Kick-off memo: tyre changer for car workshops

Our dealers sell to garages and small tyre shops that change car and light-van tyres all day and now lever them off by hand. They need a floor-standing, semi-automatic tyre changer. Power breaks the beads, clamps the rim and turns the wheel; one fitter sets the head by hand.

What it must do:
- Hold rims of 10 to 17 inches from outside and 12 to 20 inches from inside.
- Take wheels up to 900 mm across and 300 mm wide.
- Turn the wheel both ways at 6 to 9 rpm, with 650 N m steadily and 900 N m for a few seconds.
- Withstand a bead pull on the head of up to 5 kN, horizontally.
- Hold the locked head 2 to 3 mm clear of the rim.
- Break beads with at least 7 kN at the blade on 8 bar air, and open to 300 mm.
- Leave both hands free: clamping, turning and bead breaking by foot, at no more than 120 N.
- Let the tyre be inflated at the machine.

Where it works:
- Wet, gritty floors and soapy tyre paste; about 40 wheels a day.
- 200 mm between its back and a wall, including everything that moves.
- The wheel is lifted on by hand, so it rests no higher than 750 mm.
- Shop air at 8 to 10 bar from a hose with a quick coupling; 400 V three-phase, 50 Hz, 16 A plug. Electrical equipment to EN 60204-1.
- Mass up to 220 kg, for delivery by two people with a pallet truck.

Business: 1,000 machines a year, at a works cost below 1,400 euros each.

We have the usual shop for garage equipment: CNC machining, grinding, presses, laser and folding, welding, painting and assembly. Regular suppliers cover iron, steel and light-alloy castings, die casting, forging, extrusions, gears, plastics and rubber, springs, heat treatment, plating, and standard electrical and pneumatic parts.

## Design

**What the bead asks of the machine**

Three loads size nearly everything: 5 kN on the head, 900 N m at the table and 7 kN at the breaker's blade. Air at 10 bar sets the strength cases, and 8 bar sets the performance.

The head needs a support that reaches over the wheel and gets out of the way. A column that tilts back is stiff, but mine stands 781 mm above its base, and tilting it 30 degrees would carry its top 390 mm backwards. The wall is 200 mm away. I choose a fixed column with an arm that swings sideways. Even fully swung, with its lock open, the arm's handle reaches only about 90 mm behind the cabinet.

The column's face is 510 mm from the table's axis, so a 900 mm wheel clears it by 60 mm. The column is 120 mm square tube with a 5 mm wall. Its two arm brackets are notched round it, so they weld to the side walls as well as the face.

For the cabinet I compare an iron casting with folded sheet. The shell in 4 mm sheet weighs about 24 kg (1,684 x 450 x 4 mm); iron with 8 mm walls would weigh about twice that and need large patterns. Cost and mass both decide for laser-cut, folded and welded S235, with a 10 mm top to carry the gearbox and column.

**Turning slowly, and stopping there**

A 1.1 kW, 1,400 rpm motor gives 7.5 N m. A 75:1 worm alone would turn the table at 18.7 rpm, so a belt from a 67 to a 160 mm pulley comes first: 1400 x 67 / 160 / 75 = 7.8 rpm. At an assumed 57 % efficiency the table gets 7.5 x 179 x 0.57 = 765 N m. A 0.75 kW motor would give about 520 N m and miss the target. I size the drive for 1,078 N m, about 1.4 times rated torque.

The single-start worm has a lead angle of 4.3 degrees, so static friction should hold the table where it stops. Its losses are acceptable for a machine that turns for minutes a day. The worm is hardened 42CrMo4 and the wheel cast phosphor bronze, hobbed straight across. That is cheaper than a throated wheel, but contact starts on a small patch and must run in.

At 1,078 N m the tooth force is 9.6 kN. On one tooth, 28 mm wide and 4.4 mm thick at the pitch line, that is 77 MPa in shear. Two keys drive the table hub, at about 160 MPa of bearing pressure; one alone would see twice that, close to the hub's yield. Two more press the bronze wheel at about 147 MPa, near its own yield; the new gear must lower that.

**Four jaws that agree**

The jaws must centre the rim, so four links join their slides to one square plate that swivels on the hub. One large air cylinder would have to lie across the table's axis, where the shaft is. Two 70 mm cylinders pass on either side instead, 130 mm from it, floating between two opposite slides. Each pushes with 3.85 kN at 10 bar.

Air reaches the turning table through a rotary union with two ring channels between three O-rings. Its casing rides on the rotor, and a peg only stops it turning. The jaws are forged C45 with hardened points, gripping about 230 to 480 mm from outside and 290 to 540 mm from inside.

**A head that lifts itself clear**

The head hangs on a 41 mm hexagon bar, which slides but cannot turn in its guide. With the head at its lowest, 5 kN acts 367 mm below the guide and bends the bar to about 260 MPa, so the bar is heat-treated 42CrMo4.

A plain clamp screw would hold the bar but leave the head on the rim. Instead, an eccentric cocks a 12 mm hardened plate until it bites the bar, then raises both by a nominal 2.5 mm. A nut on the setting screw fixes that lift, and the screw's head takes up wear. A stop screw sets the arm's swing to the rim's diameter. The head is cast steel, because its ramp curves in every direction, and an acetal roller keeps the steel off the rim.

**Breaking the bead from inside the cabinet**

A cylinder acting straight on the blade would need at least 300 mm of stroke. With its piston and cover that makes a body about 465 mm long, and the cabinet is 392 mm clear. A hinged arm needs only 160 mm. The cylinder has a 185 mm bore and pulls with 26.6 kN at 10 bar. Its lever on the arm is 235 mm closed and 172 mm fully open, against 455 mm to the blade. The blade therefore gets 13.7 kN closed and 10 kN open; at 8 bar the worst value is 8 kN.

The barrel is spun from 4 mm sheet and honed, which avoids boring a heavy tube. Its hoop stress is only 23 MPa. The rod slides freely through a swivel in the arm, so the fitter sets the blade by hand before using air.

**Hands on the lever, feet on the pedals**

Each cast pedal has an upright arm that works a spool valve or the reversing switch. The clamp pedal has a heart-shaped cam track: one press latches the jaws open, the next lets them close. The valve spring reaches about 182 N, which is 182 x 60 / 140 = 78 N at the middle of the tread.

**Making and buying a thousand**

Flat and folded steel is laser-cut. Gear housings, cylinder caps, pedals and the large pulley are sand-cast aluminium with machined seats, which saves mass without die-casting tools; they need draft and even walls. Pins and rods are turned from bar, with chamfers where seals pass. Covers are moulded with draft. Nearly all exposed steel is coated, plated or blackened against soap and water (blackened parts only while oiled), and the cylinder rods have wipers. I buy the motor, switches, bearings, seals, belt, fittings, air unit and inflating gun.

Assembly starts with the welded cabinet. The gearbox hangs under its top, then come the pedal unit, motor and belt. The breaker arm and cylinder follow, then the rotary union, the complete table, the column and the arm with its lock, bar and head. Hoses, the air unit and the side panel go on last.

**Check against the brief**

- Rims: sizes met. Grip on a soaped rim is to be tested: at 8 bar, 650 N m on a 10 inch rim needs a friction of 650 / (4 x 2,830 x 0.144) = 0.4, so the points must bite or the clamp cylinders grow.
- Wheel size: met, with 60 mm to the column and about 60 mm under the raised head.
- Speed: met, 7.8 rpm both ways.
- Torque: 765 N m steady and 1,078 N m briefly by calculation, but tooth strength misses the 900 N m: if one tooth carries the peak alone at its pitch line, its root bends at about 180 MPa, and at 900 N m at 180 x 900 / 1,078 = 150 MPa, above the 120 MPa I allow. The steady 650 N m gives 109 MPa, too close to call met. Stalls must be rare: the motor can then pass twice its rated torque, so the belt's slip must be worked out. The worm gear needs a coarser module, to be worked out and tested; the housing or the belt's ratio must follow.
- Head pull of 5 kN: met for the bearings only. On a wheel 300 mm wide the pull comes up to 675 + 300 = 975 mm above the floor, 694 mm above the lower table bearing. The bearings are 169 mm apart, so the upper one gets 5 x 694 / 169 = 20.5 kN, and the worm's tooth force adds up to 7 kN. The lower one gets up to 21 kN in all. A 6010 bearing has a static rating of only 16 kN, so both are 6310, 50 x 110 x 27 mm, rated at 38 kN. The shaft's 45 mm end bends to 5,000 x 407 / 8,930 = 228 MPa, reversed at every turn; its fatigue at the step and keyways must be worked out.
- Head clearance: met in height, estimated at 2.3 to 2.6 mm over the bar's tolerance. On a 20 inch rim the head's tail may touch the flange sideways, which is to be tested.
- Breaker: met, 8 kN at 8 bar and about 346 mm of opening. The blade's stress at its ears, estimated at 240 MPa, is to be tested once the welds' fatigue is worked out.
- Foot controls: about 80 N at mid-tread and 100 N at its inner end from the spring, of 120 N allowed; seal friction and the turning pedal are to be tested, with softer springs if needed.
- Inflation: met for car tyres, with the gun on the column. Its 3.5 bar limit is too low for many light-van tyres. It protects the fitter from a burst, so it stays; I ask the buyer whether garages can finish van tyres in an inflation cage.
- Wall: met; the open lock handle reaches about 90 mm back and the switch box 84 mm.
- Resting height: met, about 675 mm.
- Air and mains connections: met. EN 60204-1: to be tested; the motor has overload protection, an earth and a sealed switch.
- Wet floor and 40 wheels a day: to be tested, the wheel's wear above all.
- Mass: missed, 233 kg against 220. I keep the heavier gearbox and breaker for strength, and the gearbox may still gain. The column unbolts, so I ask the buyer whether it may travel as a second load.
- Works cost: not costed; the 1,400 euros must be checked before release.

One more weak spot: the front pair of clamp hoses bends to its 24 mm limit as the cylinders travel. I cut them 265 to 270 mm long and watch them on the first machine. They need a wider loop before release.

Open points:
- The model that follows still has the weaker worm gear and the tight hose loops, which hold up its release.
- The belt's slip, the fatigue of the table's shaft and the blade's welds, and the works cost are still to be worked out before release.
- The buyer's answers on van tyres and the second load are still to come, and the release waits for them too.

design.py (build123d, millimetres) builds the pieces and their assembly, and ends with product, the parts list, where each made piece names the folder of its shop programs. Part 1 of 4:

FILE: design.py
"""Swing-arm tyre changer: a motor turns the table, air works the jaws and the bead breaker, the head is set by hand."""
from math import acos, asin, atan, atan2, ceil, cos, degrees, dist, hypot, pi, radians, sin, sqrt, tan
from typing import NamedTuple

from build123d import *


UP, DOWN, LEFT, RIGHT, FRONT, BACK = (0, 0, 1), (0, 0, -1), (-1, 0, 0), (1, 0, 0), (0, -1, 0), (0, 1, 0)
ON = (Align.CENTER, Align.CENTER, Align.MIN)
G18 = 9.73  # G1/8 air port, ISO 228
TIGHT = 0.03  # the hole for an m6 dowel pin is reamed so much under size
PITCH = {4: 0.7, 5: 0.8, 6: 1, 8: 1.25, G18: 0.907, 10: 1.5, 12: 1.75, 14: 2, 16: 2}


class Holes(NamedTuple):
    """Like holes. kind: drill, ream, tap (depth is the thread's) or flat (a flat floor)."""
    kind: str
    d: float
    depth: float
    points: list
    way: tuple = DOWN


def at(x=0, y=0, z=0, way=UP, across=None):
    """A place whose z axis points along way."""
    return Plane((x, y, z), across or (BACK if way[0] else RIGHT), way).location


def polar(r, angle, z=0):
    return r * cos(radians(angle)), r * sin(radians(angle)), z


def ring_of(r, count, z=0, start=0):
    return [polar(r, start + 360 * k / count, z) for k in range(count)]


def outline(points, plane=Plane.XY):
    """A face through corners (x, y) or (x, y, radius)."""
    with BuildSketch(plane) as sketch:
        Polygon(*[p[:2] for p in points], align=None)
        for x, y, r in [p for p in points if len(p) == 3]:
            fillet(sketch.vertices().sort_by_distance((x, y, 0))[0], r)
    return sketch.sketch


def slab(points, thick, plane=Plane.XY, taper=0, both=False, mode=Mode.ADD):
    extrude(outline(points, plane), thick, dir=plane.z_dir, taper=taper, both=both, mode=mode)


def oblong(x0, x1, y0, y1, *radius):
    return [(x0, y0, *radius), (x1, y0, *radius), (x1, y1, *radius), (x0, y1, *radius)]


def mirrored(half):
    return half + [(-x, *rest) for x, *rest in half[::-1] if x]


def chamfered(profile):
    """(radius, z) corners of a profile given as (diameter, z) or (diameter, z, chamfer)."""
    corners, points = [Vector(p[0] / 2, p[1]) for p in profile], []
    for k, (p, c) in enumerate(zip(profile, corners)):
        near = [c + (corners[(k + s) % len(corners)] - c).normalized() * p[2] for s in (-1, 1)] if len(p) == 3 else [c]
        points += [(v.X, v.Y) for v in near]
    return points


def turned(profile, place=Location(), mode=Mode.ADD):
    """Revolves a profile about the z axis of place."""
    revolve(place * outline(chamfered(profile), Plane.XZ), Axis.Z.located(place), mode=mode)


def groove(d, root, z, width):
    """Corners of a square groove centred on z, in rising order."""
    return [(d, z - width / 2), (root, z - width / 2), (root, z + width / 2), (d, z + width / 2)]


def sleeve(outer, bore, z0, z1, edge=0.5):
    return [(bore, z0, edge) if bore else (0, z0), (outer, z0, edge), (outer, z1, edge), (bore, z1, edge) if bore else (0, z1)]


def drill(*sets):
    """Cuts holes with the drill's point; a thread has three pitches of core hole beyond it."""
    for kind, d, depth, points, way in sets:
        core, deep = (round(d - PITCH[d], 1), depth + 3 * PITCH[d]) if kind == "tap" else (d, depth)
        steps = [(d, -depth), (core, -depth)] * (kind == "tap") + [(core, -deep), (0, -deep - 0.3 * core * (kind != "flat"))]
        tool = Solid.revolve(outline(chamfered([(0, 0), (d, 0), *steps]), Plane.XZ).face(), 360, Axis.Z)
        add([at(*p, tuple(-Vector(way))) * tool for p in points], mode=Mode.SUBTRACT)


class Fold(NamedTuple):
    """Bent sheet: the middle line of its section on a plane, and its length along the bends."""
    line: list
    thick: float
    radius: float
    length: float
    plane: Plane = Plane.XY


def folded(fold):
    with BuildSketch(fold.plane) as section:
        with BuildLine():
            FilletPolyline(*fold.line, radius=fold.radius + fold.thick / 2)
        trace(line_width=fold.thick)
    extrude(section.sketch, fold.length, dir=fold.plane.z_dir)


def make_turned(profile, *holes):
    with BuildPart() as piece:
        turned(profile)
        drill(*holes)
    return piece.part


def make_plate(corners, thick, *holes):
    with BuildPart() as piece:
        slab(corners, thick)
        drill(*holes)
    return piece.part


def make_tube(w, h, wall, length):
    with BuildPart() as tube:
        with BuildSketch():
            RectangleRounded(w, h, 2 * wall)
            RectangleRounded(w - 2 * wall, h - 2 * wall, wall, mode=Mode.SUBTRACT)
        extrude(amount=length)
    return tube.part


class Rod(NamedTuple):
    """A rod along x with one bend toward z."""
    d: float
    first: float
    angle: float
    radius: float
    second: float

    def tip(self):
        a = radians(self.angle)
        return Pos(self.first + self.radius * sin(a), 0, self.radius * (1 - cos(a))) * Rot(0, 90 - self.angle, 0) * Pos(0, 0, self.second)


def make_rod(rod, *holes):
    with BuildPart() as piece:
        with BuildLine(Plane.XZ):
            first = Line((0, 0), (rod.first, 0))
            bend = JernArc((rod.first, 0), (1, 0), rod.radius, rod.angle)
            PolarLine(bend @ 1, rod.second, rod.angle)
        with BuildSketch(Plane.YZ):
            Circle(rod.d / 2)
        sweep()
        drill(*holes)
    return piece.part


class Coil(NamedTuple):
    wire: float
    outer: float
    coils: int
    free: float
    fitted: float


def make_spring(coil):
    with BuildPart() as spring:
        Cylinder(coil.outer / 2, coil.fitted, align=ON)
        Hole(coil.outer / 2 - coil.wire)
    return spring.part


def cut_keyway(width, top, z0, z1, pair=False):
    """Through a bore, toward x or to both sides; top is measured from the axis."""
    slab(oblong(-top * pair, top, -width / 2, width / 2), z1 - z0, Plane.XY.offset(z0), mode=Mode.SUBTRACT)


def cut_slot(place, length, width, depth):
    """A slot with round ends along the x axis of place, cut down from it."""
    with BuildSketch(Plane(place)) as slot:
        SlotOverall(length, width)
    extrude(slot.sketch, -depth, mode=Mode.SUBTRACT)


# ---- Cabinet
WIDTH, DEPTH, SILL, DECK, WALL, TOP_T = 400, 820, 25, 485, 4, 10
SIDE = WIDTH / 2
AXIS_Y = 160  # the table's axis, behind the front
PEDAL_X, PEDAL_Y, PEDAL_Z, PEDAL_SWING = (-140, -33, 74), 60, 57, 14
PEDAL_UNDER, PEDAL_OVER = 10, 16  # the shank's edges, which meet the ends of its slot
BREAKER_Z, PIVOT_X, PIVOT_Y = 268, 165, 570  # breaker cylinder's pivot
COLUMN_X, COLUMN_Y, COLUMN = 40, 730, 120
SHELL = Fold([(2 - SIDE, 40), (2 - SIDE, 2), (SIDE - 2, 2), (SIDE - 2, DEPTH - 2), (2 - SIDE, DEPTH - 2), (2 - SIDE, DEPTH - 40)], WALL, 5, DECK - TOP_T - SILL, Plane.XY.offset(SILL))
PANEL_T, PANEL_SCREWS = 1, [(y, z) for y in (26, DEPTH - 26) for z in (70, 430)]
COVER_Z, COVER_SCREWS = 163, [(x, 73) for x in (-95, 140)]  # screws from inside
AIR_UNIT = (SIDE, 745, 415)
AIR_PORTS = [Holes("flat", G18, 8, [(28, -44, 0)], BACK), Holes("flat", G18, 8, [(28, -6, 20)])]  # oiled air for the valves, unoiled for the gun
AIR_SCREWS = [(SIDE, AIR_UNIT[1] + y, AIR_UNIT[2] + 20) for y in (-56, 56)]
GROMMET, GLAND, EARTH, PLUG = (SIDE, 645, 445), (-140, DEPTH, 90), (-100, DEPTH - WALL, 90), (-40, DEPTH + 90, 30)
ANCHOR_Z, ANCHOR_EYE = BREAKER_Z + 26, 10
WALL_ANCHOR = (SIDE, 625, ANCHOR_Z)
STARTER, STARTER_PITCH = (-40, DEPTH, 240), 130  # motor protection switch, on the back
SHELL_TAPS = [Holes("tap", 4, WALL, [(-SIDE, y, z) for y, z in PANEL_SCREWS], RIGHT), Holes("tap", 4, WALL, [*AIR_SCREWS, WALL_ANCHOR], LEFT),
              Holes("tap", 4, WALL, [(EARTH[0], DEPTH, EARTH[2])], FRONT), Holes("tap", 4, WALL, [(STARTER[0], DEPTH, STARTER[2] + s * STARTER_PITCH / 2) for s in (-1, 1)], FRONT)]


def make_cabinet_shell():
    lean = radians(PEDAL_SWING)
    low, high = PEDAL_Z - PEDAL_UNDER / cos(lean) - PEDAL_Y * tan(lean), PEDAL_Z + PEDAL_OVER / cos(lean) + PEDAL_Y * tan(lean)
    with BuildPart() as shell:
        folded(SHELL)
        for x in PEDAL_X:
            slab([(x + u, *rest) for u, *rest in mirrored([(25, low, 3), (25, PEDAL_Z, 3), (18, PEDAL_Z, 3), (18, high, 3)])], -WALL, Plane.XZ, mode=Mode.SUBTRACT)
        cut_slot(at(SIDE, PIVOT_Y, BREAKER_Z, RIGHT), 60, 36, WALL)  # for the breaker rod
        drill(Holes("flat", 5.5, WALL, [(x, 0, COVER_Z + z) for x, z in COVER_SCREWS], BACK), Holes("flat", 20, WALL, [GROMMET], LEFT), Holes("flat", 16.5, WALL, [GLAND], FRONT), *SHELL_TAPS)
    return shell.part


GEAR_BOLT_R, PEG_R = 136, 46
COLUMN_BOLTS = [(COLUMN_X + x, y) for x in (-78, 78) for y in (545, 790)]
HOSE_HOLE, HOSE_HOLE_D = (0, AXIS_Y + 105), 36
TOP_TAPS = [Holes("tap", 10, TOP_T, [(x, y, TOP_T) for x, y in COLUMN_BOLTS]), Holes("drill", 5, TOP_T, [(PEG_R, AXIS_Y, TOP_T)])]


def make_cabinet_top():
    return make_plate(oblong(-SIDE, SIDE, 0, DEPTH, SHELL.radius + WALL), TOP_T, Holes("flat", 56, TOP_T, [(0, AXIS_Y, TOP_T)]), Holes("flat", HOSE_HOLE_D, TOP_T, [(*HOSE_HOLE, TOP_T)]),
                      Holes("flat", 11, TOP_T, [(x, AXIS_Y + y, TOP_T) for x, y, _ in ring_of(GEAR_BOLT_R, 6)]), *TOP_TAPS)


PANEL = Fold([(-SIDE - PANEL_T / 2, DECK - 2), (-SIDE - PANEL_T / 2, 8), (20 - SIDE, 8)], PANEL_T, 1.5, DEPTH, Plane.XZ.offset(-DEPTH))


def make_side_panel():
    """It guards the belt: its top lies on the cabinet's, and its folded skirt shuts the gap at the floor."""
    half = [(DEPTH / 2 - 62, 0), (DEPTH / 2 - 62, SILL + 5, 3), (DEPTH / 2 - 12, SILL + 5, 5), (DEPTH / 2 - 12, DECK - 2, 5)]
    with BuildPart() as panel:
        folded(PANEL)
        slab([(DEPTH / 2 + y, *rest) for y, *rest in mirrored(half)], -WIDTH, Plane.YZ, mode=Mode.INTERSECT)
        drill(SHELL_TAPS[0]._replace(kind="flat", d=5, way=LEFT))
    return panel.part


RAIL_L, RAIL_W, RAIL_Y, FOOT_X, FOOT_SEAT = 480, 70, 20, 208, 12
RAIL = Fold([(2 - RAIL_W / 2, 5), (2 - RAIL_W / 2, SILL - 2), (RAIL_W / 2 - 2, SILL - 2), (RAIL_W / 2 - 2, 5)], WALL, 4, RAIL_L, Plane.YZ.offset(-RAIL_L / 2))
FRAME_SCREWS = [(PEDAL_X[0] - 32, 39), (PEDAL_X[2] + 32, 39)]
RAIL_HOLES = [Holes("drill", 9, WALL, [(x, y - RAIL_Y, SILL) for x, y in FRAME_SCREWS]), Holes("tap", 4, WALL, [(x, 0, SILL) for x in (-FOOT_X, FOOT_X)])]


def make_foot_rail():
    with BuildPart() as rail:
        folded(RAIL)
        for x in (-FOOT_X, FOOT_X):
            slab(oblong(x - 10, x + 10, -RAIL_W, RAIL_W), 11, mode=Mode.SUBTRACT)  # notches for the foot's lugs
        drill(Holes("flat", 9, WALL, [(x, 0, SILL) for x in (12 - RAIL_L / 2, RAIL_L / 2 - 12)]), *RAIL_HOLES)  # for floor anchors
    return rail.part


def make_rubber_foot():
    half = RAIL_W / 2 - WALL - 0.3
    with BuildPart() as foot:
        slab(mirrored([(half, 0), (half, SILL - WALL, 5)]), 14, Plane.YZ, both=True)
        slab(oblong(-9.8, 9.8, -RAIL_W / 2, RAIL_W / 2, 1), 10.8)
        drill(Holes("flat", 9, SILL - WALL - FOOT_SEAT, [(0, 0, 0)], UP), Holes("flat", 4.2, SILL, [(0, 0, 0)], UP))
    return foot.part


POST_X, POST_Y, POST_W, POST_T, PAD_Z, PAD_T, PAD_FLOOR, PAD_PITCH = 276, 280, 190, 5, (125, 355), 26, 10, 100  # the pads stand just beyond the table's edge
POST = Fold([(x, POST_Y + s * (POST_W - POST_T) / 2) for x, s in ((SIDE, -1), (POST_X - POST_T / 2, -1), (POST_X - POST_T / 2, 1), (SIDE, 1))], POST_T, 6, 425, Plane.XY.offset(SILL))
POST_TAPS = Holes("tap", 5, POST_T, [(POST_X, POST_Y, z + s * PAD_PITCH / 2) for z in PAD_Z for s in (-1, 1)], LEFT)


def make_pad_post():
    with BuildPart() as post:
        folded(POST)
        cut_slot(at(228, POST_Y - POST_W / 2, 223, FRONT, UP), 74, 28, POST_T)  # takes the tyre lever
        drill(POST_TAPS)
    return post.part


def make_tyre_pad():
    screws = [(0, s * PAD_PITCH / 2, PAD_T) for s in (-1, 1)]
    with BuildPart() as pad:
        slab(oblong(-88, 88, -90, 90, 10), PAD_T, taper=3)
        fillet(pad.edges().group_by(Axis.Z)[-1], 3)
        for x in (-60, -30, 30, 60):
            cut_slot(at(x, 0, PAD_T, UP, BACK), 150, 6, 2)  # tread
        for x in (-48, 48):
            slab(oblong(x - 26, x + 26, -72, 72, 8), PAD_T - 12, taper=3, mode=Mode.SUBTRACT)  # hollow back
        drill(Holes("flat", 22, PAD_T - PAD_FLOOR, screws), Holes("flat", 6, PAD_T, screws))
    return pad.part


COVER_WALL = 3


def cover_wedge(inset, mode):
    """The pedal cover lies on its back: x across, y up, z out from the cabinet."""
    side = [(inset, 0), (87 - inset, 0), (84 - inset, 30 - inset / 2, 30 - inset), (42 - inset / 2, 76 - inset, 60 - inset), (4 + inset, 100 - 1.7 * inset, 6 - inset)]
    with BuildPart() as wedge:
        slab(side, SIDE, Plane.YZ, both=True)
        slab(oblong(inset + 3 - SIDE, SIDE - 3 - inset, -20, 110), 100, taper=2, mode=Mode.INTERSECT)
    add(wedge.part, mode=mode)


def make_pedal_cover():
    with BuildPart() as cover:
        cover_wedge(0, Mode.ADD)
        cover_wedge(COVER_WALL, Mode.SUBTRACT)
        with BuildPart(mode=Mode.PRIVATE) as bosses:
            for x, y in COVER_SCREWS:
                turned([(4.2, 0), (8.6, 0), (9.6, 45), (3.4, 45)], Pos(x, y))
            cover_wedge(COVER_WALL - 1, Mode.INTERSECT)
        add(bosses.part)
    return cover.part


BOX_AT, BOX_W, BOX_L, BOX_H, BOX_WALL = (246, 535, 454), 74, 146, 105, 2.5


def make_box_holder():
    with BuildPart() as holder:
        slab([(SIDE - BOX_AT[0], -82), (44, -82, 10), (44, 82, 10), (SIDE - BOX_AT[0], 82)], WALL)
        slab(oblong(-BOX_W / 2 - 0.3, BOX_W / 2 + 0.3, -BOX_L / 2 - 0.3, BOX_L / 2 + 0.3, 10), WALL, mode=Mode.SUBTRACT)
    return holder.part


def make_lubricant_box():
    down, half = Plane.XY.rotated((0, 180, 0)), BOX_W / 2 - BOX_WALL
    with BuildPart() as box:
        slab(oblong(-BOX_W / 2, BOX_W / 2, -BOX_L / 2, BOX_L / 2, 10), BOX_H, down, taper=1.5)
        slab(oblong(-45.5, 45.5, -90, 86, 8), 3)  # rim
        slab(oblong(-half, half, BOX_WALL - BOX_L / 2, BOX_L / 2 - BOX_WALL, 7.5), BOX_H + 3 - BOX_WALL, down.offset(-3), taper=1.5, mode=Mode.SUBTRACT)
    return box.part


# ---- Drive: belt 67 to 160, self-locking single-start worm, 75 teeth; 1400 rpm give 7.8 rpm. The housing is packed with grease
MODULE, TEETH, WORM_D, FACE, BACKLASH = 3, 75, 40, 28, 0.3  # the bronze wheel is hobbed straight across and run in against its worm, not throated
HELIX = degrees(asin(MODULE / WORM_D))
WHEEL_D = MODULE * TEETH / cos(radians(HELIX))
LEAD, CENTRES = pi * WHEEL_D / TEETH, (WHEEL_D + WORM_D) / 2
GEAR_Z, TABLE_Z, TABLE_TURN = 380, 645, -5  # the belt slips on between the worm's pulley and the cabinet's top
SMALL_PD, LARGE_PD, BELT_CENTRES, BELT_X, MOTOR_Y = 67, 160, 186, -155, 330
VEE_W, VEE_OVER, VEE_UNDER = 11, 3.3, 8.7  # the groove's width at the pitch line, and its depth over and under it
MOTOR_Z = GEAR_Z - sqrt(BELT_CENTRES ** 2 - (MOTOR_Y - AXIS_Y - CENTRES) ** 2)
MOTOR_X, MOTOR_H = BELT_X + 30, 80  # IEC frame 80: shaft 19 x 40, feet 125 x 100
MOTOR_BOLTS = [(MOTOR_X + x, MOTOR_Z + z) for x in (50, 150) for z in (-62.5, 62.5)]
MOTOR_PLATE_T = 5


def make_motor_plate():
    with BuildPart() as plate:
        slab([(-105, 113, 10), (SIDE - WALL, 113), (SIDE - WALL, DECK - TOP_T), (-105, DECK - TOP_T)], MOTOR_PLATE_T)
        slab(oblong(70, 150, 170, 420, 30), MOTOR_PLATE_T, mode=Mode.SUBTRACT)  # hand hole
        for x, z in MOTOR_BOLTS:
            cut_slot(at(x, z, MOTOR_PLATE_T, UP, BACK), 30, 9, MOTOR_PLATE_T)  # to tighten the belt
    return plate.part


RIM_Z, FEET_Z, TUNNEL, REGISTER = -40, DECK - TOP_T - GEAR_Z, 95, 246
LOWER_BEARING, UPPER_BEARING, BEARING_D, BEARING_W, END_FLOAT, WHEEL_HUB = -112, 57, 110, 27, 0.3, 45  # 6310, 50 x 110 x 27, 169 apart for the bead's pull at the rim
CAP_SCREWS = ring_of(31, 4, start=45)
COVER_SEAT, BEARING_SEAT = Holes("flat", REGISTER, 6, [(0, 0, RIM_Z)], UP), Holes("flat", BEARING_D, 10 + BEARING_W + END_FLOAT, [(0, 0, UPPER_BEARING - 10)], UP)
WORM_BORE = Holes("flat", 47, 2 * TUNNEL, [(-TUNNEL, CENTRES, 0)], RIGHT)
HOUSING_RIM_TAPS = Holes("tap", 8, 14, ring_of(GEAR_BOLT_R, 6, RIM_Z), UP)
HOUSING_FEET_TAPS = Holes("tap", 10, 22, ring_of(GEAR_BOLT_R, 6, FEET_Z))
HOUSING_END_TAPS = [Holes("tap", 6, 14, [(s * TUNNEL, CENTRES + y, z) for y, z, _ in CAP_SCREWS], (-s, 0, 0)) for s in (-1, 1)]


def housing_hollow(stock=0):
    with BuildPart(mode=Mode.PRIVATE) as hollow:
        turned([(0, RIM_Z - stock), (243, RIM_Z - stock), (239, 20, 4), (116, 20, 3), (112, UPPER_BEARING - 3), (100, UPPER_BEARING - 1), (98, FEET_Z + stock), (0, FEET_Z + stock)])
        slab(oblong(-55, 55, 90, CENTRES), 15, both=True)  # where the wheel meets the worm
    return hollow.part


def housing_casting(stock=0):
    """Its outside."""
    low, end = RIM_Z - stock, TUNNEL + stock
    with BuildPart() as casting:
        turned([(0, low), (257, low), (260, 0), (258, 27, 6), (134, 27, 4), (128, FEET_Z + stock), (0, FEET_Z + stock)])
        for x, y, _ in ring_of(GEAR_BOLT_R, 6):
            turned([(0, low), (25, low), (28, 0), (23, FEET_Z + stock), (0, FEET_Z + stock)], Pos(x, y))
        for k in range(6):  # webs that blend the posts into the wall, and ribs
            for height, way in ((20, UP), (-low, DOWN)):
                extrude(outline([(116, -26), (GEAR_BOLT_R + 3, -12), (GEAR_BOLT_R + 3, 12), (116, 26)], Plane.XY.rotated((0, 0, 60 * k))), height, dir=way, taper=2)
            slab([(-5, 25), (5, 25), (3.2, 76), (-3.2, 76)], GEAR_BOLT_R - 40, Plane.YZ.rotated((0, 0, 60 * k)).offset(40))
        turned([(0, -end - stock / 3), (76, -end), (76, -78), (64, -70), (64, 70), (76, 78), (76, end), (0, end + stock / 3)], at(0, CENTRES, 0, RIGHT))
    return casting.part


def make_gear_housing():
    with BuildPart() as housing:
        add(housing_casting())
        add(housing_hollow(), mode=Mode.SUBTRACT)
        drill(COVER_SEAT, BEARING_SEAT, WORM_BORE, HOUSING_RIM_TAPS, HOUSING_FEET_TAPS, *HOUSING_END_TAPS)
    return housing.part


COVER_FLOOR, COVER_TOP = LOWER_BEARING - 3, RIM_Z + 11
COVER_OUTSIDE = [(0, COVER_FLOOR - 8), (134, COVER_FLOOR - 8, 1), (134, RIM_Z - 8), (298, RIM_Z - 8), (298, RIM_Z, 0.5), (REGISTER - 0.05, RIM_Z), (REGISTER - 0.05, RIM_Z + 4, 1), (134, RIM_Z + 4), (134, COVER_TOP, 1)]
GEAR_COVER = [*COVER_OUTSIDE, (BEARING_D + 1, COVER_TOP, 1), (BEARING_D + 1, LOWER_BEARING + BEARING_W + 2), (BEARING_D, LOWER_BEARING + BEARING_W), (BEARING_D, LOWER_BEARING), (98, LOWER_BEARING), (98, COVER_FLOOR, 1.5), (0, COVER_FLOOR)]
GEAR_COVER_HOLES = Holes("drill", 9, 8, ring_of(GEAR_BOLT_R, 6, RIM_Z))
HUB_Z, KEY_L, KEY_W, KEY_DEPTH = -77, 56, 14, 5.5  # the table hub's underside; keys DIN 6885, 14 x 9, two at each hub
SHOULDER = TABLE_Z + HUB_Z - GEAR_Z
SHAFT = [(0, LOWER_BEARING), (50.01, LOWER_BEARING, 1), (50.01, LOWER_BEARING + BEARING_W), (62, LOWER_BEARING + BEARING_W, 0.5), (62, -17, 0.5), (50.01, -17), (50.01, UPPER_BEARING + BEARING_W + 1), (49.95, UPPER_BEARING + BEARING_W + 2),
         (49.95, SHOULDER, 0.3), (44.97, SHOULDER), (44.97, SHOULDER + 60, 1), (0, SHOULDER + 60)]
SHAFT_KEYS, SHAFT_TAP = [(25, 14), (22.5, SHOULDER + 30)], Holes("tap", 16, 38, [(0, 0, SHOULDER + 60)])


def make_gear_cover():
    return make_turned(GEAR_COVER, GEAR_COVER_HOLES)

def make_output_shaft():
    with BuildPart() as shaft:
        turned(SHAFT)
        for r, z in SHAFT_KEYS:
            for s in (1, -1):
                cut_slot(at(s * (r + 1), 0, z, (s, 0, 0), UP), KEY_L, KEY_W, KEY_DEPTH + 1)
        drill(SHAFT_TAP)
    return shaft.part


WHEEL_KEYWAY, WHEEL_SPACER = (KEY_W, 28.8, -17, WHEEL_HUB), sleeve(62, 50.2, WHEEL_HUB, UPPER_BEARING)
WHEEL_UNDER, WHEEL_OVER = [(78, -6, 3), (186, -6, 3)], [(186, 6, 3), (78, 6, 3)]  # the web, as cast

WHEEL = [(50, -17, 1), (76, -17), *WHEEL_UNDER, (188, -FACE / 2), (WHEEL_D + 2 * MODULE, -FACE / 2), (WHEEL_D + 2 * MODULE, FACE / 2), (188, FACE / 2), *WHEEL_OVER,
         (74, WHEEL_HUB), (50, WHEEL_HUB, 1)]


def make_wheel_spacer():
    return make_turned(WHEEL_SPACER)


def make_worm_wheel():
    r, pressure = WHEEL_D / 2, atan(tan(radians(20)) / cos(radians(HELIX)))
    involute = lambda a: tan(a) - a
    half = lambda rho: degrees((LEAD / 2 - BACKLASH) / WHEEL_D + involute(pressure) - involute(acos(r * cos(pressure) / rho)))
    radii, twist = (r - 1.25 * MODULE, r, r + MODULE), degrees(FACE * tan(radians(HELIX)) / r)
    with BuildSketch(Plane.XY.offset(-FACE / 2)) as teeth:
        with BuildLine():
            for k in range(TEETH):
                a = 360 * k / TEETH - twist / 2
                rise, fall = [polar(rho, a - half(rho)) for rho in radii], [polar(rho, a + half(rho)) for rho in radii[::-1]]
                ThreePointArc(*rise)
                Line(rise[-1], fall[0])
                ThreePointArc(*fall)
                Line(fall[-1], polar(radii[0], a + 360 / TEETH - half(radii[0])))
        make_face()
    with BuildPart() as wheel:
        add(Solid.extrude_linear_with_rotation(teeth.sketch.face(), (0, 0, 0), (0, 0, FACE), twist))
        Hole(100)
        turned([(min(d, 204), *rest) for d, *rest in WHEEL])
        cut_keyway(*WHEEL_KEYWAY, pair=True)
    return wheel.part


WORM_L, WORM_SEAT, WORM_END, PULLEY_L = 64, 65, 10 - BELT_X, 34  # bearings 30204, 20 x 47 x 15.25
WORM_TOP, WORM_ROOT = WORM_D + 2 * MODULE, WORM_D - 2.5 * MODULE
WORM = [(0, -WORM_SEAT - 16), (20.01, -WORM_SEAT - 16, 1), (20.01, -WORM_SEAT), (27, -WORM_SEAT, 0.5), (27, -WORM_L / 2), (WORM_TOP, -WORM_L / 2, 3), (WORM_TOP, WORM_L / 2, 3), (27, WORM_L / 2),
        (27, WORM_SEAT, 0.5), (20.01, WORM_SEAT), (20.01, WORM_END - PULLEY_L, 0.3), (16.98, WORM_END - PULLEY_L), (16.98, WORM_END - 0.5, 0.5), (0, WORM_END - 0.5)]
WORM_KEY, WORM_KEYWAY, WORM_TAP = (8.5, WORM_END - 17), (25, 5, 3), Holes("tap", 6, 18, [(0, 0, WORM_END - 0.5)])  # key DIN 6885, 5 x 5 x 25


def worm_gap(d):
    return LEAD / 2 + (d - WORM_D) * tan(radians(20))


def make_worm():
    section = outline([(d / 2, s * worm_gap(d) / 2) for d, s in ((WORM_ROOT, -1), (WORM_TOP + 1, -1), (WORM_TOP + 1, 1), (WORM_ROOT, 1))], Plane.XZ)
    turn = Solid.sweep(section.face(), Helix(LEAD, LEAD, WORM_D / 2), is_frenet=True)
    with BuildPart() as worm:
        turned(WORM)
        for k in range(-4, 4):
            add(Pos(0, 0, k * LEAD) * turn, mode=Mode.SUBTRACT)
        cut_slot(at(WORM_KEY[0], 0, WORM_KEY[1], RIGHT, UP), *WORM_KEYWAY)
        drill(WORM_TAP)
    return worm.part


SHIM = 0.5  # chosen on assembly, to set the tapered bearings
CAP_SPIGOT = WORM_SEAT + 15.25 + SHIM - TUNNEL
CAP_OUTSIDE = [(41, CAP_SPIGOT), (46.95, CAP_SPIGOT, 0.5), (46.95, 0), (76, 0, 0.5), (76, 8, 1)]
BLIND_CAP = [(0, CAP_SPIGOT + 5), (41, CAP_SPIGOT + 5), *CAP_OUTSIDE, (0, 8)]
SEAL_CAP = [(35, CAP_SPIGOT + 5, 1), (41, CAP_SPIGOT + 5), *CAP_OUTSIDE, (22, 8), (22, 4), (35, 4)]  # seal 20 x 35 x 7
CAP_HOLES = Holes("drill", 6.6, 8, [(x, y, 8) for x, y, _ in CAP_SCREWS])


def make_seal_cap():
    return make_turned(SEAL_CAP, CAP_HOLES)


def make_blind_cap():
    return make_turned(BLIND_CAP, CAP_HOLES)


def vee(pitch_d):
    """A pulley's rim, 20 wide about z = 0, with the groove for an A-section belt, ISO 4183."""
    slope = tan(radians(34 if pitch_d <= 118 else 38) / 2)
    top, mouth = pitch_d + 2 * VEE_OVER, VEE_W / 2 + VEE_OVER * slope
    root, floor = pitch_d - 2 * VEE_UNDER, VEE_W / 2 - VEE_UNDER * slope
    return [(top, -10, 0.5), (top, -mouth), (root, -floor), (root, floor), (top, mouth), (top, 10, 0.5)]


MOTOR_PULLEY = [(19, -26, 0.5), (44, -26, 1), (44, -10), *vee(SMALL_PD), (19, 10, 0.5)]
MOTOR_PULLEY_KEYWAY, WORM_PULLEY_KEYWAY = (6, 12.3, -26, 10), (5, 10.8, 10 - PULLEY_L, 10)
PULLEY_SET_SCREW = Holes("tap", 8, 13.5, [(0, 22, -18)], FRONT)
PULLEY_UNDER, PULLEY_OVER = [(42, -3, 2), (130, -3, 2)], [(130, 3, 2), (42, 3, 2)]  # the web, as cast
WORM_PULLEY = [(17, 10 - PULLEY_L, 0.5), (40, 10 - PULLEY_L), *PULLEY_UNDER, (132, -10), *vee(LARGE_PD), (132, 10), *PULLEY_OVER, (41, 10), (17, 10, 0.5)]


def make_motor_pulley():
    with BuildPart() as pulley:
        turned(MOTOR_PULLEY)
        cut_keyway(*MOTOR_PULLEY_KEYWAY)
        drill(PULLEY_SET_SCREW)
    return pulley.part


def make_worm_pulley():
    with BuildPart() as pulley:
        turned(WORM_PULLEY)
        cut_keyway(*WORM_PULLEY_KEYWAY)
    return pulley.part


# ---- Rotary union: two ring channels between three O-rings 75 x 3. The casing rides on the rotor, under its collar; a peg in a wide hole only keeps it from turning
UNION_RINGS, UNION_CHANNELS, CASING_H, ROTOR_TOP, ROTOR_PORT_R = (7, 21, 35), (14, 28), 42, 58, 33
CASING = sleeve(104, 80, 0, CASING_H, 1.5)
CASING_PORTS = [(polar(52, a, z), polar(-1, a)) for a, z in zip((70, 110), UNION_CHANNELS)]
CASING_HOLES = [Holes("drill", 7, 11, [(PEG_R, 0, 0)], UP)] + [
    Holes(kind, d, depth, [p], way) for p, way in CASING_PORTS for kind, d, depth in (("drill", 4, 14), ("tap", G18, 6.5))]
ROTOR = [(50, 1, 0.5), (79.8, 1, 1), *[p for z in sorted(UNION_RINGS + UNION_CHANNELS) for p in (groove(79.8, 75.2, z, 4) if z in UNION_RINGS else groove(79.8, 76, z, 5))],
         (79.8, CASING_H + 0.5), (84, CASING_H + 0.5), (84, ROTOR_TOP, 0.5), (50, ROTOR_TOP, 0.5)]
ROTOR_PORTS = [(s * ROTOR_PORT_R, 0, ROTOR_TOP) for s in (-1, 1)]
ROTOR_HOLES = [Holes("tap", G18, 7, ROTOR_PORTS), *[Holes("drill", 4, ROTOR_TOP - z + 2, [p]) for p, z in zip(ROTOR_PORTS, UNION_CHANNELS)],
               *[Holes("drill", 4, 7, [(s * 40, 0, z)], (-s, 0, 0)) for s, z in zip((-1, 1), UNION_CHANNELS)], *[Holes("tap", 8, 18, [(0, s * 42, 50.5)], (0, -s, 0)) for s in (-1, 1)]]


def make_union_casing():
    return make_turned(CASING, *CASING_HOLES)


def make_union_rotor():
    return make_turned(ROTOR, *ROTOR_HOLES)


# ---- Table: z = 0 is its top. The jaws grip 227 to 479 mm from outside (a 17 inch rim is 472 over its flanges) and 289 to 541 mm from inside
TABLE_D, TABLE_T, SLOT_W = 600, 12, 24
WAY_R, WAY_W, WAY_T = 68, 60, 11.5  # greased slideways, ground to thickness from below
JAW_R, JAW_IN, JAW_OUT = 150, -21, 105
CRANK, LINK_L, LINK_T, LINK_Z, SQUARE_T, SQUARE_Z, SLIDE_Z = 96, 170, 8, -29, 10, -40, -20
CRANK_ANGLE = degrees(acos((CRANK ** 2 + JAW_R ** 2 - LINK_L ** 2) / (2 * CRANK * JAW_R)))
CRANK_PIN = polar(CRANK, CRANK_ANGLE)
LINK_ANGLE = degrees(atan2(CRANK_PIN[1], CRANK_PIN[0] - JAW_R))
HUB = [(45, HUB_Z, 0.6), (69.9, HUB_Z, 1), *groove(69.9, 67, SQUARE_Z - 1.325, 2.65), (69.9, SQUARE_Z + SQUARE_T + 1), (82, SQUARE_Z + SQUARE_T + 1, 0.5), (82, -TABLE_T, 0.5), (69.9, -TABLE_T), (69.9, 0, 0.5),
       (54, 0, 0.5), *groove(54, 55.4, -4.5, 3)[::-1], (54, -16), (45, -16, 0.5)]
HUB_KEYWAY = KEY_W, 26.3, HUB_Z, 0
TABLE_WASHER = sleeve(52, 17, 0, 6)
CENTRE_CAP = [(0, 1), (50, 1), (50.4, -5.6), (53.4, -5.6), (55, -3.8), (53.8, -3.1), (53.9, 0), (66, 0), (65.9, 1.5), (56, 3), (0, 3)]  # its bead snaps into the hub


def table_blank():
    with BuildPart() as table:
        with BuildSketch() as plan:
            Circle(TABLE_D / 2)
            with PolarLocations(TABLE_D / 2, 4):
                SlotOverall(2 * (TABLE_D / 2 - JAW_R - JAW_IN - TONGUE_X + 14), SLOT_W, mode=Mode.SUBTRACT)
            fillet([v for v in plan.vertices() if min(abs(v.X), abs(v.Y)) < SLOT_W and hypot(v.X, v.Y) > JAW_R], 5)
            Circle(35.1, mode=Mode.SUBTRACT)
        extrude(amount=-TABLE_T)
    return table.part


def make_table():
    with BuildPart() as table:
        add(table_blank())
        with Locations((0, 0, -WAY_T)), PolarLocations(WAY_R, 4):
            Box(TABLE_D / 2, WAY_W, TABLE_T, align=(Align.MIN, Align.CENTER, Align.MAX), mode=Mode.SUBTRACT)
    return table.part


def make_table_hub():
    with BuildPart() as hub:
        turned(HUB)
        cut_keyway(*HUB_KEYWAY, pair=True)
    return hub.part


def make_table_washer():
    return make_turned(TABLE_WASHER)


def make_centre_cap():
    return make_turned(CENTRE_CAP)


SQUARE_PINS = Holes("ream", 18, SQUARE_T, ring_of(CRANK, 4, SQUARE_T))
LINK_HOLES = Holes("ream", 18, LINK_T, [(0, 0, LINK_T), (LINK_L, 0, LINK_T)])
LINK_PIN = sleeve(17.9, 0, 0, LINK_Z + LINK_T - 0.5 - SQUARE_Z, 1)
BUSH_L = 12
LINK_BUSH = [(13, -BUSH_L), (24, -BUSH_L, 0.5), (24, -9.5), (17.9, -9.5), (17.9, 0, 0.3), (13, 0)]


def make_square_plate():
    return make_plate([(x, y, 18) for x, y, _ in ring_of(CRANK + 18 * sqrt(2), 4)], SQUARE_T, Holes("flat", 70.3, SQUARE_T, [(0, 0, SQUARE_T)]), SQUARE_PINS)


def make_link():
    """Cranked, to pass round its neighbour's pin when the jaws are shut."""
    with BuildLine() as middle:
        FilletPolyline((0, 0), (26, -32), (LINK_L, 0), radius=22)
    with BuildPart() as link:
        with BuildSketch():
            SlotArc(middle.wire(), 28)
        extrude(amount=LINK_T)
        drill(LINK_HOLES)
    return link.part


def make_link_pin():
    return make_turned(LINK_PIN)


def make_link_bush():
    return make_turned(LINK_BUSH)


SLIDE_X, SLIDE_W, TONGUE_X, TONGUE_W, SLIDE_STEP, SECOND_BOLT, JAW_PIN = (-55, 80), 56, -30, SLOT_W - 0.4, -WAY_T - 0.3, 30, -28
SLIDE_HOLES = [Holes("drill", 13, -SLIDE_Z, [(0, 0, 0)]), Holes("drill", 11, -SLIDE_Z, [(SECOND_BOLT, 0, 0)])]
CARRIER_H, JAW_H = 16, 40
CARRIER_HOLES = [Holes("drill", 13, CARRIER_H, [(0, 0, CARRIER_H)]), Holes("tap", 10, CARRIER_H, [(SECOND_BOLT, 0, CARRIER_H)]), Holes("ream", 8 - TIGHT, CARRIER_H, [(JAW_PIN, 0, CARRIER_H)])]
JAW_NOTCHES = Holes("flat", 6, 17, [(16 * s, 7.5 * k * s, JAW_H) for s in (-1, 1) for k in range(-2, 3)])  # upright notches leave points that bite along the rim
JAW_HOLES = [Holes("tap", 12, 16, [(0, 0, 0)], UP), Holes("drill", 8.1, 6.5, [(JAW_PIN, 0, 0)], UP)]


def make_slide():
    with BuildPart() as slide:
        slab(mirrored([(SLIDE_W / 2, SLIDE_Z), (SLIDE_W / 2, SLIDE_STEP), (TONGUE_W / 2, SLIDE_STEP), (TONGUE_W / 2, 0)]), SLIDE_X[1] - SLIDE_X[0], Plane.YZ.offset(SLIDE_X[0]))
        slab(oblong(SLIDE_X[0], TONGUE_X, -SLOT_W, SLOT_W), SLIDE_STEP, mode=Mode.SUBTRACT)  # the heel runs on under the table, against cocking
        drill(*SLIDE_HOLES)
    return slide.part


def carrier_forging(stock=0):
    with BuildPart() as forging:
        slab([(-62, 0, 8), (-44, -28, 8), (112, -28, 8), (132, 0, 10), (112, 28, 8), (-44, 28, 8)], 5, taper=7)
        if stock:
            extrude(forging.faces().sort_by(Axis.Z)[0], stock, taper=7)
        slope = (CARRIER_H + stock - 5) / (CARRIER_H - 5)
        loft([outline(oblong(-47 + 3 * k, 110 - 40 * k, -19 + 4 * k, 19 - 4 * k, 7), Plane.XY.offset(5 + k * (CARRIER_H - 5))) for k in (0, slope)])  # ridge
        fillet(forging.faces().filter_by(Plane.XY).sort_by_distance((0, 24, 5))[0].inner_wires()[0].edges(), 2.5)
    return forging.part


def make_jaw_carrier():
    with BuildPart() as carrier:
        add(carrier_forging())
        drill(*CARRIER_HOLES)
    return carrier.part


def jaw_forging():
    teeth = mirrored([(9, 23), (15, 28, 1.5), (12, 32, 2), (15.5, JAW_H, 1.8)])  # two teeth on each gripping face
    with BuildPart() as forging:
        slab([(-44, -3), (20, -3), (20, 7, 3), (10, 15, 6), (8, 30), (-8, 30), (-10, 17, 8), (-44, 6, 3)], 14, Plane.XZ, taper=5, both=True)
        slab(teeth, 19, Plane.XZ, taper=4, both=True)
    return forging.part


def make_jaw():
    with BuildPart() as jaw:
        add(jaw_forging())
        split(bisect_by=Plane.XY)
        drill(JAW_NOTCHES, *JAW_HOLES)
    return jaw.part


# Clamp cylinders: 70 bore, 3.85 kN each at 10 bar. They float between the cross pins of two slides
CROSS_X, CYL_Y, CYL_Z, CHEEK_Y, CHEEK_T, CROSS_D, EYE_D = 70, 130, -81, 17, 8, 36, 20
BARREL_L, CAP_T, CAP_SQUARE, SPIGOT, TIE, EYE_BACK, NOSE_D, ROD_D = 300, 20, 80, 10, 31, 28, 32, 20
PISTON_L = BARREL_L - 2 * SPIGOT - 2 * (JAW_OUT - JAW_IN)
BARREL = sleeve(76, 70, 0, BARREL_L, 1)
CAP_INSIDE = [(69.9, -SPIGOT, 1), *groove(69.9, 65.2, -SPIGOT / 2, 4), (69.9, 0), (76, 0), (76, CAP_T)]  # O-rings 65 x 3
ROD_BORE, ROD_BUSH, WIPER, ROD_RING, BAND_W, BAND_T = 20.25, (23, 15), (28, 5), 10.5, 5.6, 1.5


def rod_bore(outer, inner):
    """From the outer face inward: seats for a wiper, an O-ring 19.5 x 2.5 and a wrapped bush."""
    return [(WIPER[0], outer, 0.5), (WIPER[0], outer - WIPER[1]), (ROD_BORE, outer - WIPER[1]), *groove(ROD_BORE, 24, outer - ROD_RING, 3.3)[::-1],
            (ROD_BORE, inner + ROD_BUSH[1]), (ROD_BUSH[0], inner + ROD_BUSH[1]), (ROD_BUSH[0], inner, 0.5)]


REAR_CAP = [(0, -SPIGOT), *CAP_INSIDE, (NOSE_D, CAP_T), (NOSE_D, CAP_T + EYE_BACK + 18, 2), (0, CAP_T + EYE_BACK + 18)]
FRONT_CAP = [*CAP_INSIDE, *rod_bore(CAP_T, -SPIGOT)]
CAP_PORT, TIES = (0, -27, CAP_T), [(x, y, CAP_T) for x in (-TIE, TIE) for y in (-TIE, TIE)]
CYL_CAP_HOLES = [Holes("drill", 8.5, CAP_T, TIES), Holes("drill", 5, CAP_T + SPIGOT, [CAP_PORT]), Holes("tap", G18, 7, [CAP_PORT])]
CAP_EYE = Holes("ream", EYE_D, NOSE_D, [(NOSE_D / 2, 0, CAP_T + EYE_BACK)], LEFT)
PISTON_BAND, PISTON_RING = 8, 19
PISTON = [(0, 0), (44, 0), (44, 1), (69.6, 1, 1), *groove(69.6, 70 - 2 * BAND_T, PISTON_BAND, BAND_W), *groove(69.6, 65.2, PISTON_RING, 4),
          (69.6, PISTON_L - 1, 1), (44, PISTON_L - 1), (44, PISTON_L), (0, PISTON_L)]  # relieved over the ports
PISTON_TAP = Holes("tap", 12, 18, [(0, 0, PISTON_L)])
ROD_EYE = 2 * (JAW_R + JAW_IN + CROSS_X) - EYE_BACK - CAP_T - SPIGOT - PISTON_L
EYE_L, EYE_T = 28, 20  # the eye screws onto the rod
CLAMP_ROD_L, STUD = ROD_EYE - EYE_L, [(9.5, 0), (9.5, 3), (12, 3), (12, 16, 1), (0, 16)]
CLAMP_ROD = [*[(d, -z, *c) for d, z, *c in STUD[::-1]], (ROD_D - 0.05, 0, 0.3), (ROD_D - 0.05, CLAMP_ROD_L - 2), (18.5, CLAMP_ROD_L), *[(d, CLAMP_ROD_L + z, *c) for d, z, *c in STUD]]
ROD_EYE_HOLES = [Holes("tap", 12, 19, [(EYE_L, 0, EYE_T / 2)], LEFT), Holes("ream", EYE_D, EYE_T, [(0, 0, EYE_T)])]


def cap_flange(stock=0):
    with BuildPart(mode=Mode.PRIVATE) as flange:
        slab(oblong(-CAP_SQUARE / 2, CAP_SQUARE / 2, -CAP_SQUARE / 2, CAP_SQUARE / 2, 9), CAP_T + 2 * stock, Plane.XY.offset(-stock), taper=1.5)
    return flange.part


def make_cylinder_cap(profile, *holes):
    with BuildPart() as cap:
        add(cap_flange())
        Hole(30)
        turned(profile)
        drill(*CYL_CAP_HOLES, *holes)
    return cap.part


def make_clamp_barrel():
    return make_turned(BARREL)


def make_rear_cap():
    return make_cylinder_cap(REAR_CAP, CAP_EYE)


def make_front_cap():
    return make_cylinder_cap(FRONT_CAP)


def make_clamp_piston():
    return make_turned(PISTON, PISTON_TAP)


def make_clamp_rod():
    return make_turned(CLAMP_ROD)


def make_rod_eye():
    return make_plate([(-17, -17, 16), (EYE_L, -17, 3), (EYE_L, 17, 3), (-17, 17, 16)], EYE_T, *ROD_EYE_HOLES)


def cross_pin(eye):
    """For eyes of that width, with grooves for circlips DIN 471, 20 x 1.2."""
    inner, outer = CYL_Y - eye / 2 - 0.1, CYL_Y + eye / 2 + 0.1
    half = [(CROSS_D, 45), (26, inner), (EYE_D - 0.05, inner), *groove(EYE_D - 0.05, 19, outer + 0.65, 1.3), (EYE_D - 0.05, outer + 4, 0.5), (0, outer + 4)]
    return [(d, -z, *c) for d, z, *c in half[::-1]] + half


def make_barrel_cross_pin():
    return make_turned(cross_pin(NOSE_D))


def make_rod_cross_pin():
    return make_turned(cross_pin(EYE_T))


def make_slide_cheek():
    corners = [(22, SLIDE_Z), (CROSS_X - 28, CYL_Z - 28, 24), (CROSS_X + 28, CYL_Z - 28, 24), (CROSS_X + 28, CYL_Z + 24, 20), (SLIDE_X[1] - 2, SLIDE_Z)]
    return make_plate(corners, CHEEK_T, Holes("flat", CROSS_D + 0.2, CHEEK_T, [(CROSS_X, CYL_Z, CHEEK_T)]))


# ---- Pedals: each has an upright arm whose slot drives a spool or the switch lever
PEDAL_HUB, PEDAL_ARM, ARM_HALF, SPRING_EYE, PEDAL_PIVOT = 30, 60, 10, 120, 16
PEDAL_SLOT_AT, PEDAL_SLOT = (0, PEDAL_ARM + 3.5, 4), (15.1, 6.1, 8)
PEDAL_BORE = Holes("ream", PEDAL_PIVOT, PEDAL_HUB, [(0, 0, PEDAL_HUB / 2)])
PEDAL_EYE = Holes("drill", 4.1, 8, [(0, SPRING_EYE, 4)])


def pedal_casting(stock=0):
    """It lies on its side: x toward the back, y up."""
    ribs = [p for x in range(-118, -168, -10) for p in ((x + 3.5, 20), (x + 1.8, 23), (x - 1.8, 23), (x - 3.5, 20))]
    with BuildPart() as casting:
        slab(mirrored([(ARM_HALF, 0), (ARM_HALF, 75), (5.5, SPRING_EYE + 6, 4)]), 4, taper=2, both=True)
        slab([(0, -PEDAL_UNDER), (0, 11), (-40, PEDAL_OVER), (-155, PEDAL_OVER), (-155, 11), (-85, -PEDAL_UNDER, 30)], 8, taper=2, both=True)
        slab([(-108, 12), (-109, 20), *ribs, (-169, 19), (-172, 12)], 17, taper=1.5, both=True)  # ribbed tread
        turned([(0, -PEDAL_HUB / 2 - stock), (28, -PEDAL_HUB / 2 - stock), (29, 0), (28, PEDAL_HUB / 2 + stock), (0, PEDAL_HUB / 2 + stock)])
    return casting.part


def make_pedal():
    with BuildPart() as pedal:
        add(pedal_casting())
        cut_slot(at(*PEDAL_SLOT_AT, UP, BACK), *PEDAL_SLOT)
        drill(PEDAL_BORE, PEDAL_EYE)
    return pedal.part


STEP, VALVE_W, VALVE_H, VALVE_FRONT, VALVE_BACK, SPOOL_SIDE = 15, 40, 30, -44, 64, 11.5
SPOOL_Z, VALVE_Y = PEDAL_Z + PEDAL_ARM, PEDAL_Y + ARM_HALF - VALVE_FRONT
SHELF_Z, VALVE_RINGS = SPOOL_Z - VALVE_H / 2, [(k - 2.5) * STEP for k in range(6)]
VALVE_X = [x - SPOOL_SIDE for x in PEDAL_X[1:]]
# Five-way valve, z toward the back, y up: supply and two exhausts on top, the two working ports at the side; O-rings 11.5 x 2
VALVE_BORE = [(13, VALVE_FRONT), (12, VALVE_FRONT + 0.5), *[p for z in VALVE_RINGS for p in groove(12, 15.2, z, 2.65)], (12, VALVE_BACK - 0.5), (13, VALVE_BACK)]
TOP_PORTS, SIDE_PORTS = [(0, VALVE_H / 2, k * STEP) for k in (-2, 0, 2)], [(VALVE_W / 2, 0, k * STEP) for k in (-1, 1)]
VALVE_SCREWS = [(-14, VALVE_H / 2, -STEP), (14, VALVE_H / 2, 46)]
VALVE_HOLES = [Holes("tap", G18, 8.5, TOP_PORTS, FRONT), Holes("tap", G18, 13.5, SIDE_PORTS, LEFT), Holes("drill", 4.5, VALVE_H, VALVE_SCREWS, FRONT)]
VALVE_SPRING = Coil(2.2, 18, 10, 64, 48)
SPOOL_D, SPOOL_PIN, SPOOL_HEAD = 11.9, PEDAL_Y - VALVE_Y, VALVE_BACK + VALVE_SPRING.fitted
WAIST = -STEP / 2 - 1.7  # set forward, so that the ports are open with the pedal latched as well as right down

SPOOL = [(0, SPOOL_PIN - 9), (SPOOL_D, SPOOL_PIN - 9, 1.5), *[(d, z + dz) for z in (WAIST, WAIST + 2 * STEP) for d, dz in ((SPOOL_D, -6.6), (8, -3.8), (8, 3.8), (SPOOL_D, 6.6))],
         (SPOOL_D, SPOOL_HEAD, 1), (0, SPOOL_HEAD)]
SPOOL_HOLE, SPOOL_TAP = Holes("ream", 6 - TIGHT, 12, [(6, 0, SPOOL_PIN)], LEFT), Holes("tap", 6, 14, [(0, 0, SPOOL_HEAD)])


def make_valve_body():
    with BuildPart() as body:
        slab(oblong(-VALVE_W / 2, VALVE_W / 2, -VALVE_H / 2, VALVE_H / 2), VALVE_BACK - VALVE_FRONT, Plane.XY.offset(VALVE_FRONT))
        turned([(0, VALVE_FRONT), *VALVE_BORE, (0, VALVE_BACK)], mode=Mode.SUBTRACT)
        drill(*VALVE_HOLES)
    return body.part


def make_spool():
    return make_turned(SPOOL, SPOOL_HOLE, SPOOL_TAP)


def make_valve_spring():
    return make_spring(VALVE_SPRING)

# Push-push cam: a link on the clamp pedal, braked by a wave washer, leads its pin round a heart-shaped track.
# One press leaves the pin in the notch and the jaws open; the next frees it, the spring lifts the pedal and the jaws shut; halfway they stand
LATCH_L, LATCH_T, LATCH_PIN, LATCHED, TRACK_W, TRACK_DEPTH, CAM_PLATE_T = 50, 3, 3.5, 10.1, 4, 4, 8
LATCH_SLOPE, LATCH_X, LATCH_FOOT = -degrees(asin(LATCH_L / SPRING_EYE)), PEDAL_X[1] + 8.7, SHELF_Z - PEDAL_Z
RAMP_SHORT, OVERRUN = 0.8, 1  # the pedal stops on cast faces: the ramps end short of its stops, and the track runs on past them
RAMP_END, TRACK_END = PEDAL_SWING - RAMP_SHORT, PEDAL_SWING + OVERRUN
HEART = [(RAMP_SHORT, 0), (-OVERRUN, 0), (3.4, 0), (8, -8.4), (11, -8.4), (RAMP_END, -3.4), (TRACK_END, -3.4), (11.4, -3.4), (10.2, 0), (11.4, 0),
         (RAMP_END, 4.4), (TRACK_END, 4.4), (2.4, 4.4)]  # the pedal's angle and the link's
TRACK = [(Rot(0, 0, pedal) * Pos(0, SPRING_EYE) * Pos(polar(LATCH_L, LATCH_SLOPE + link))).position for pedal, link in HEART]
LATCH_TAPS = Holes("tap", 4, 10, [(x, LATCH_FOOT, CAM_PLATE_T / 2) for x in (38, 58)], BACK)
LATCH_HOLES = [Holes("drill", 4.1, LATCH_T, [(0, 0, LATCH_T)]), Holes("ream", LATCH_PIN - TIGHT, LATCH_T, [(LATCH_L, 0, LATCH_T)])]


def latch_cam_blank():
    return make_plate([(30, LATCH_FOOT), (66, LATCH_FOOT), (66, 62, 10), (55, 119, 6), (12, 119, 6), (12, 88, 6), (30, 70, 10)], CAM_PLATE_T)


def make_latch_cam():
    with BuildPart() as cam:
        add(latch_cam_blank())
        with BuildSketch():
            for a, b in zip(TRACK, TRACK[1:] + TRACK[:1]):
                SlotCenterPoint((a + b) / 2, b, TRACK_W)
        extrude(amount=TRACK_DEPTH, mode=Mode.SUBTRACT)
        drill(LATCH_TAPS)
    return cam.part


def make_latch_link():
    return make_plate(oblong(-6, LATCH_L + 6, -6, 6, 5), LATCH_T, *LATCH_HOLES)


FRAME_X = PEDAL_X[0] - PEDAL_HUB / 2 - 0.3 - WALL / 2, PEDAL_X[2] + PEDAL_HUB / 2 + 0.3 + WALL / 2
FRAME = Fold([(FRAME_X[0] - 27, SILL + 2), (FRAME_X[0], SILL + 2), (FRAME_X[0], SHELF_Z - 2), (FRAME_X[1], SHELF_Z - 2), (FRAME_X[1], SILL + 2), (FRAME_X[1] + 27, SILL + 2)], WALL, 4, 165, Plane.XZ.offset(-178))
FRAME_HOLES = [Holes("tap", 4, WALL, [(x - u, VALVE_Y + z, SHELF_Z) for x in VALVE_X for u, _, z in VALVE_SCREWS]), Holes("drill", 9, WALL, [(x, y, SILL + WALL) for x, y in FRAME_SCREWS]),
               Holes("drill", 4.5, WALL, [(LATCH_X + z, PEDAL_Y + x, SHELF_Z) for x, _, z in LATCH_TAPS.points]),
               *[Holes("drill", PEDAL_PIVOT, WALL, [(x + s * WALL / 2, PEDAL_Y, PEDAL_Z)], (-s, 0, 0)) for x, s in zip(FRAME_X, (-1, 1))]]
SHAFT_HALF = (FRAME_X[1] - FRAME_X[0] + WALL) / 2 + 0.4
SHAFT_D = PEDAL_PIVOT - 0.1
PEDAL_SHAFT = [(0, -SHAFT_HALF - 4), (SHAFT_D, -SHAFT_HALF - 4, 0.5), *[p for s in (-1, 1) for p in groove(SHAFT_D, 15.2, s * (SHAFT_HALF + 0.55), 1.1)], (SHAFT_D, SHAFT_HALF + 4, 0.5), (0, SHAFT_HALF + 4)]
SPACER_D, SPACER_WALL, SPACER_L = 20, 1.5, PEDAL_X[1] - PEDAL_X[0] - PEDAL_HUB - 0.4


def make_pedal_frame():
    with BuildPart() as frame:
        folded(FRAME)
        slab([(0, 82), (88, 82, 4), (88, 120), (0, 120)], SIDE, Plane.YZ, both=True, mode=Mode.SUBTRACT)  # room for the pedals' arms
        drill(*FRAME_HOLES)
    return frame.part


def make_pedal_shaft():
    return make_turned(PEDAL_SHAFT)


def make_pedal_spacer():
    return make_ring(SPACER_D, SPACER_D - 2 * SPACER_WALL, SPACER_L)


SWITCH_X, LEVER_L, LEVER_T = PEDAL_X[0] + 22, 30, 5
SWITCH_Z, SWITCH_SCREWS, SWITCH_GLANDS = SPOOL_Z + LEVER_L, [(y, z) for y in (-18, 18) for z in (-18, 18)], [(y, 38, 32) for y in (11, -11)]
CENTRE_SPRING = Coil(2.2, 19, 13, 58, 74)  # pulls the switch pedal's arm upright, where the switch's own spring holds it off
HANGER_Z = PEDAL_Z + SPRING_EYE + CENTRE_SPRING.fitted + ANCHOR_EYE
SWITCH_BRACKET = Fold([(SWITCH_X + 2, SHELF_Z), (SWITCH_X + 2, HANGER_Z + 2), (PEDAL_X[0] - 12, HANGER_Z + 2)], WALL, 4, 110, Plane.XZ.offset(-140))
HANGER_TAP, LEVER_PIN = Holes("tap", 4, WALL, [(PEDAL_X[0], PEDAL_Y, HANGER_Z)], UP), Holes("ream", 6 - TIGHT, LEVER_T, [(0, -LEVER_L, LEVER_T)])
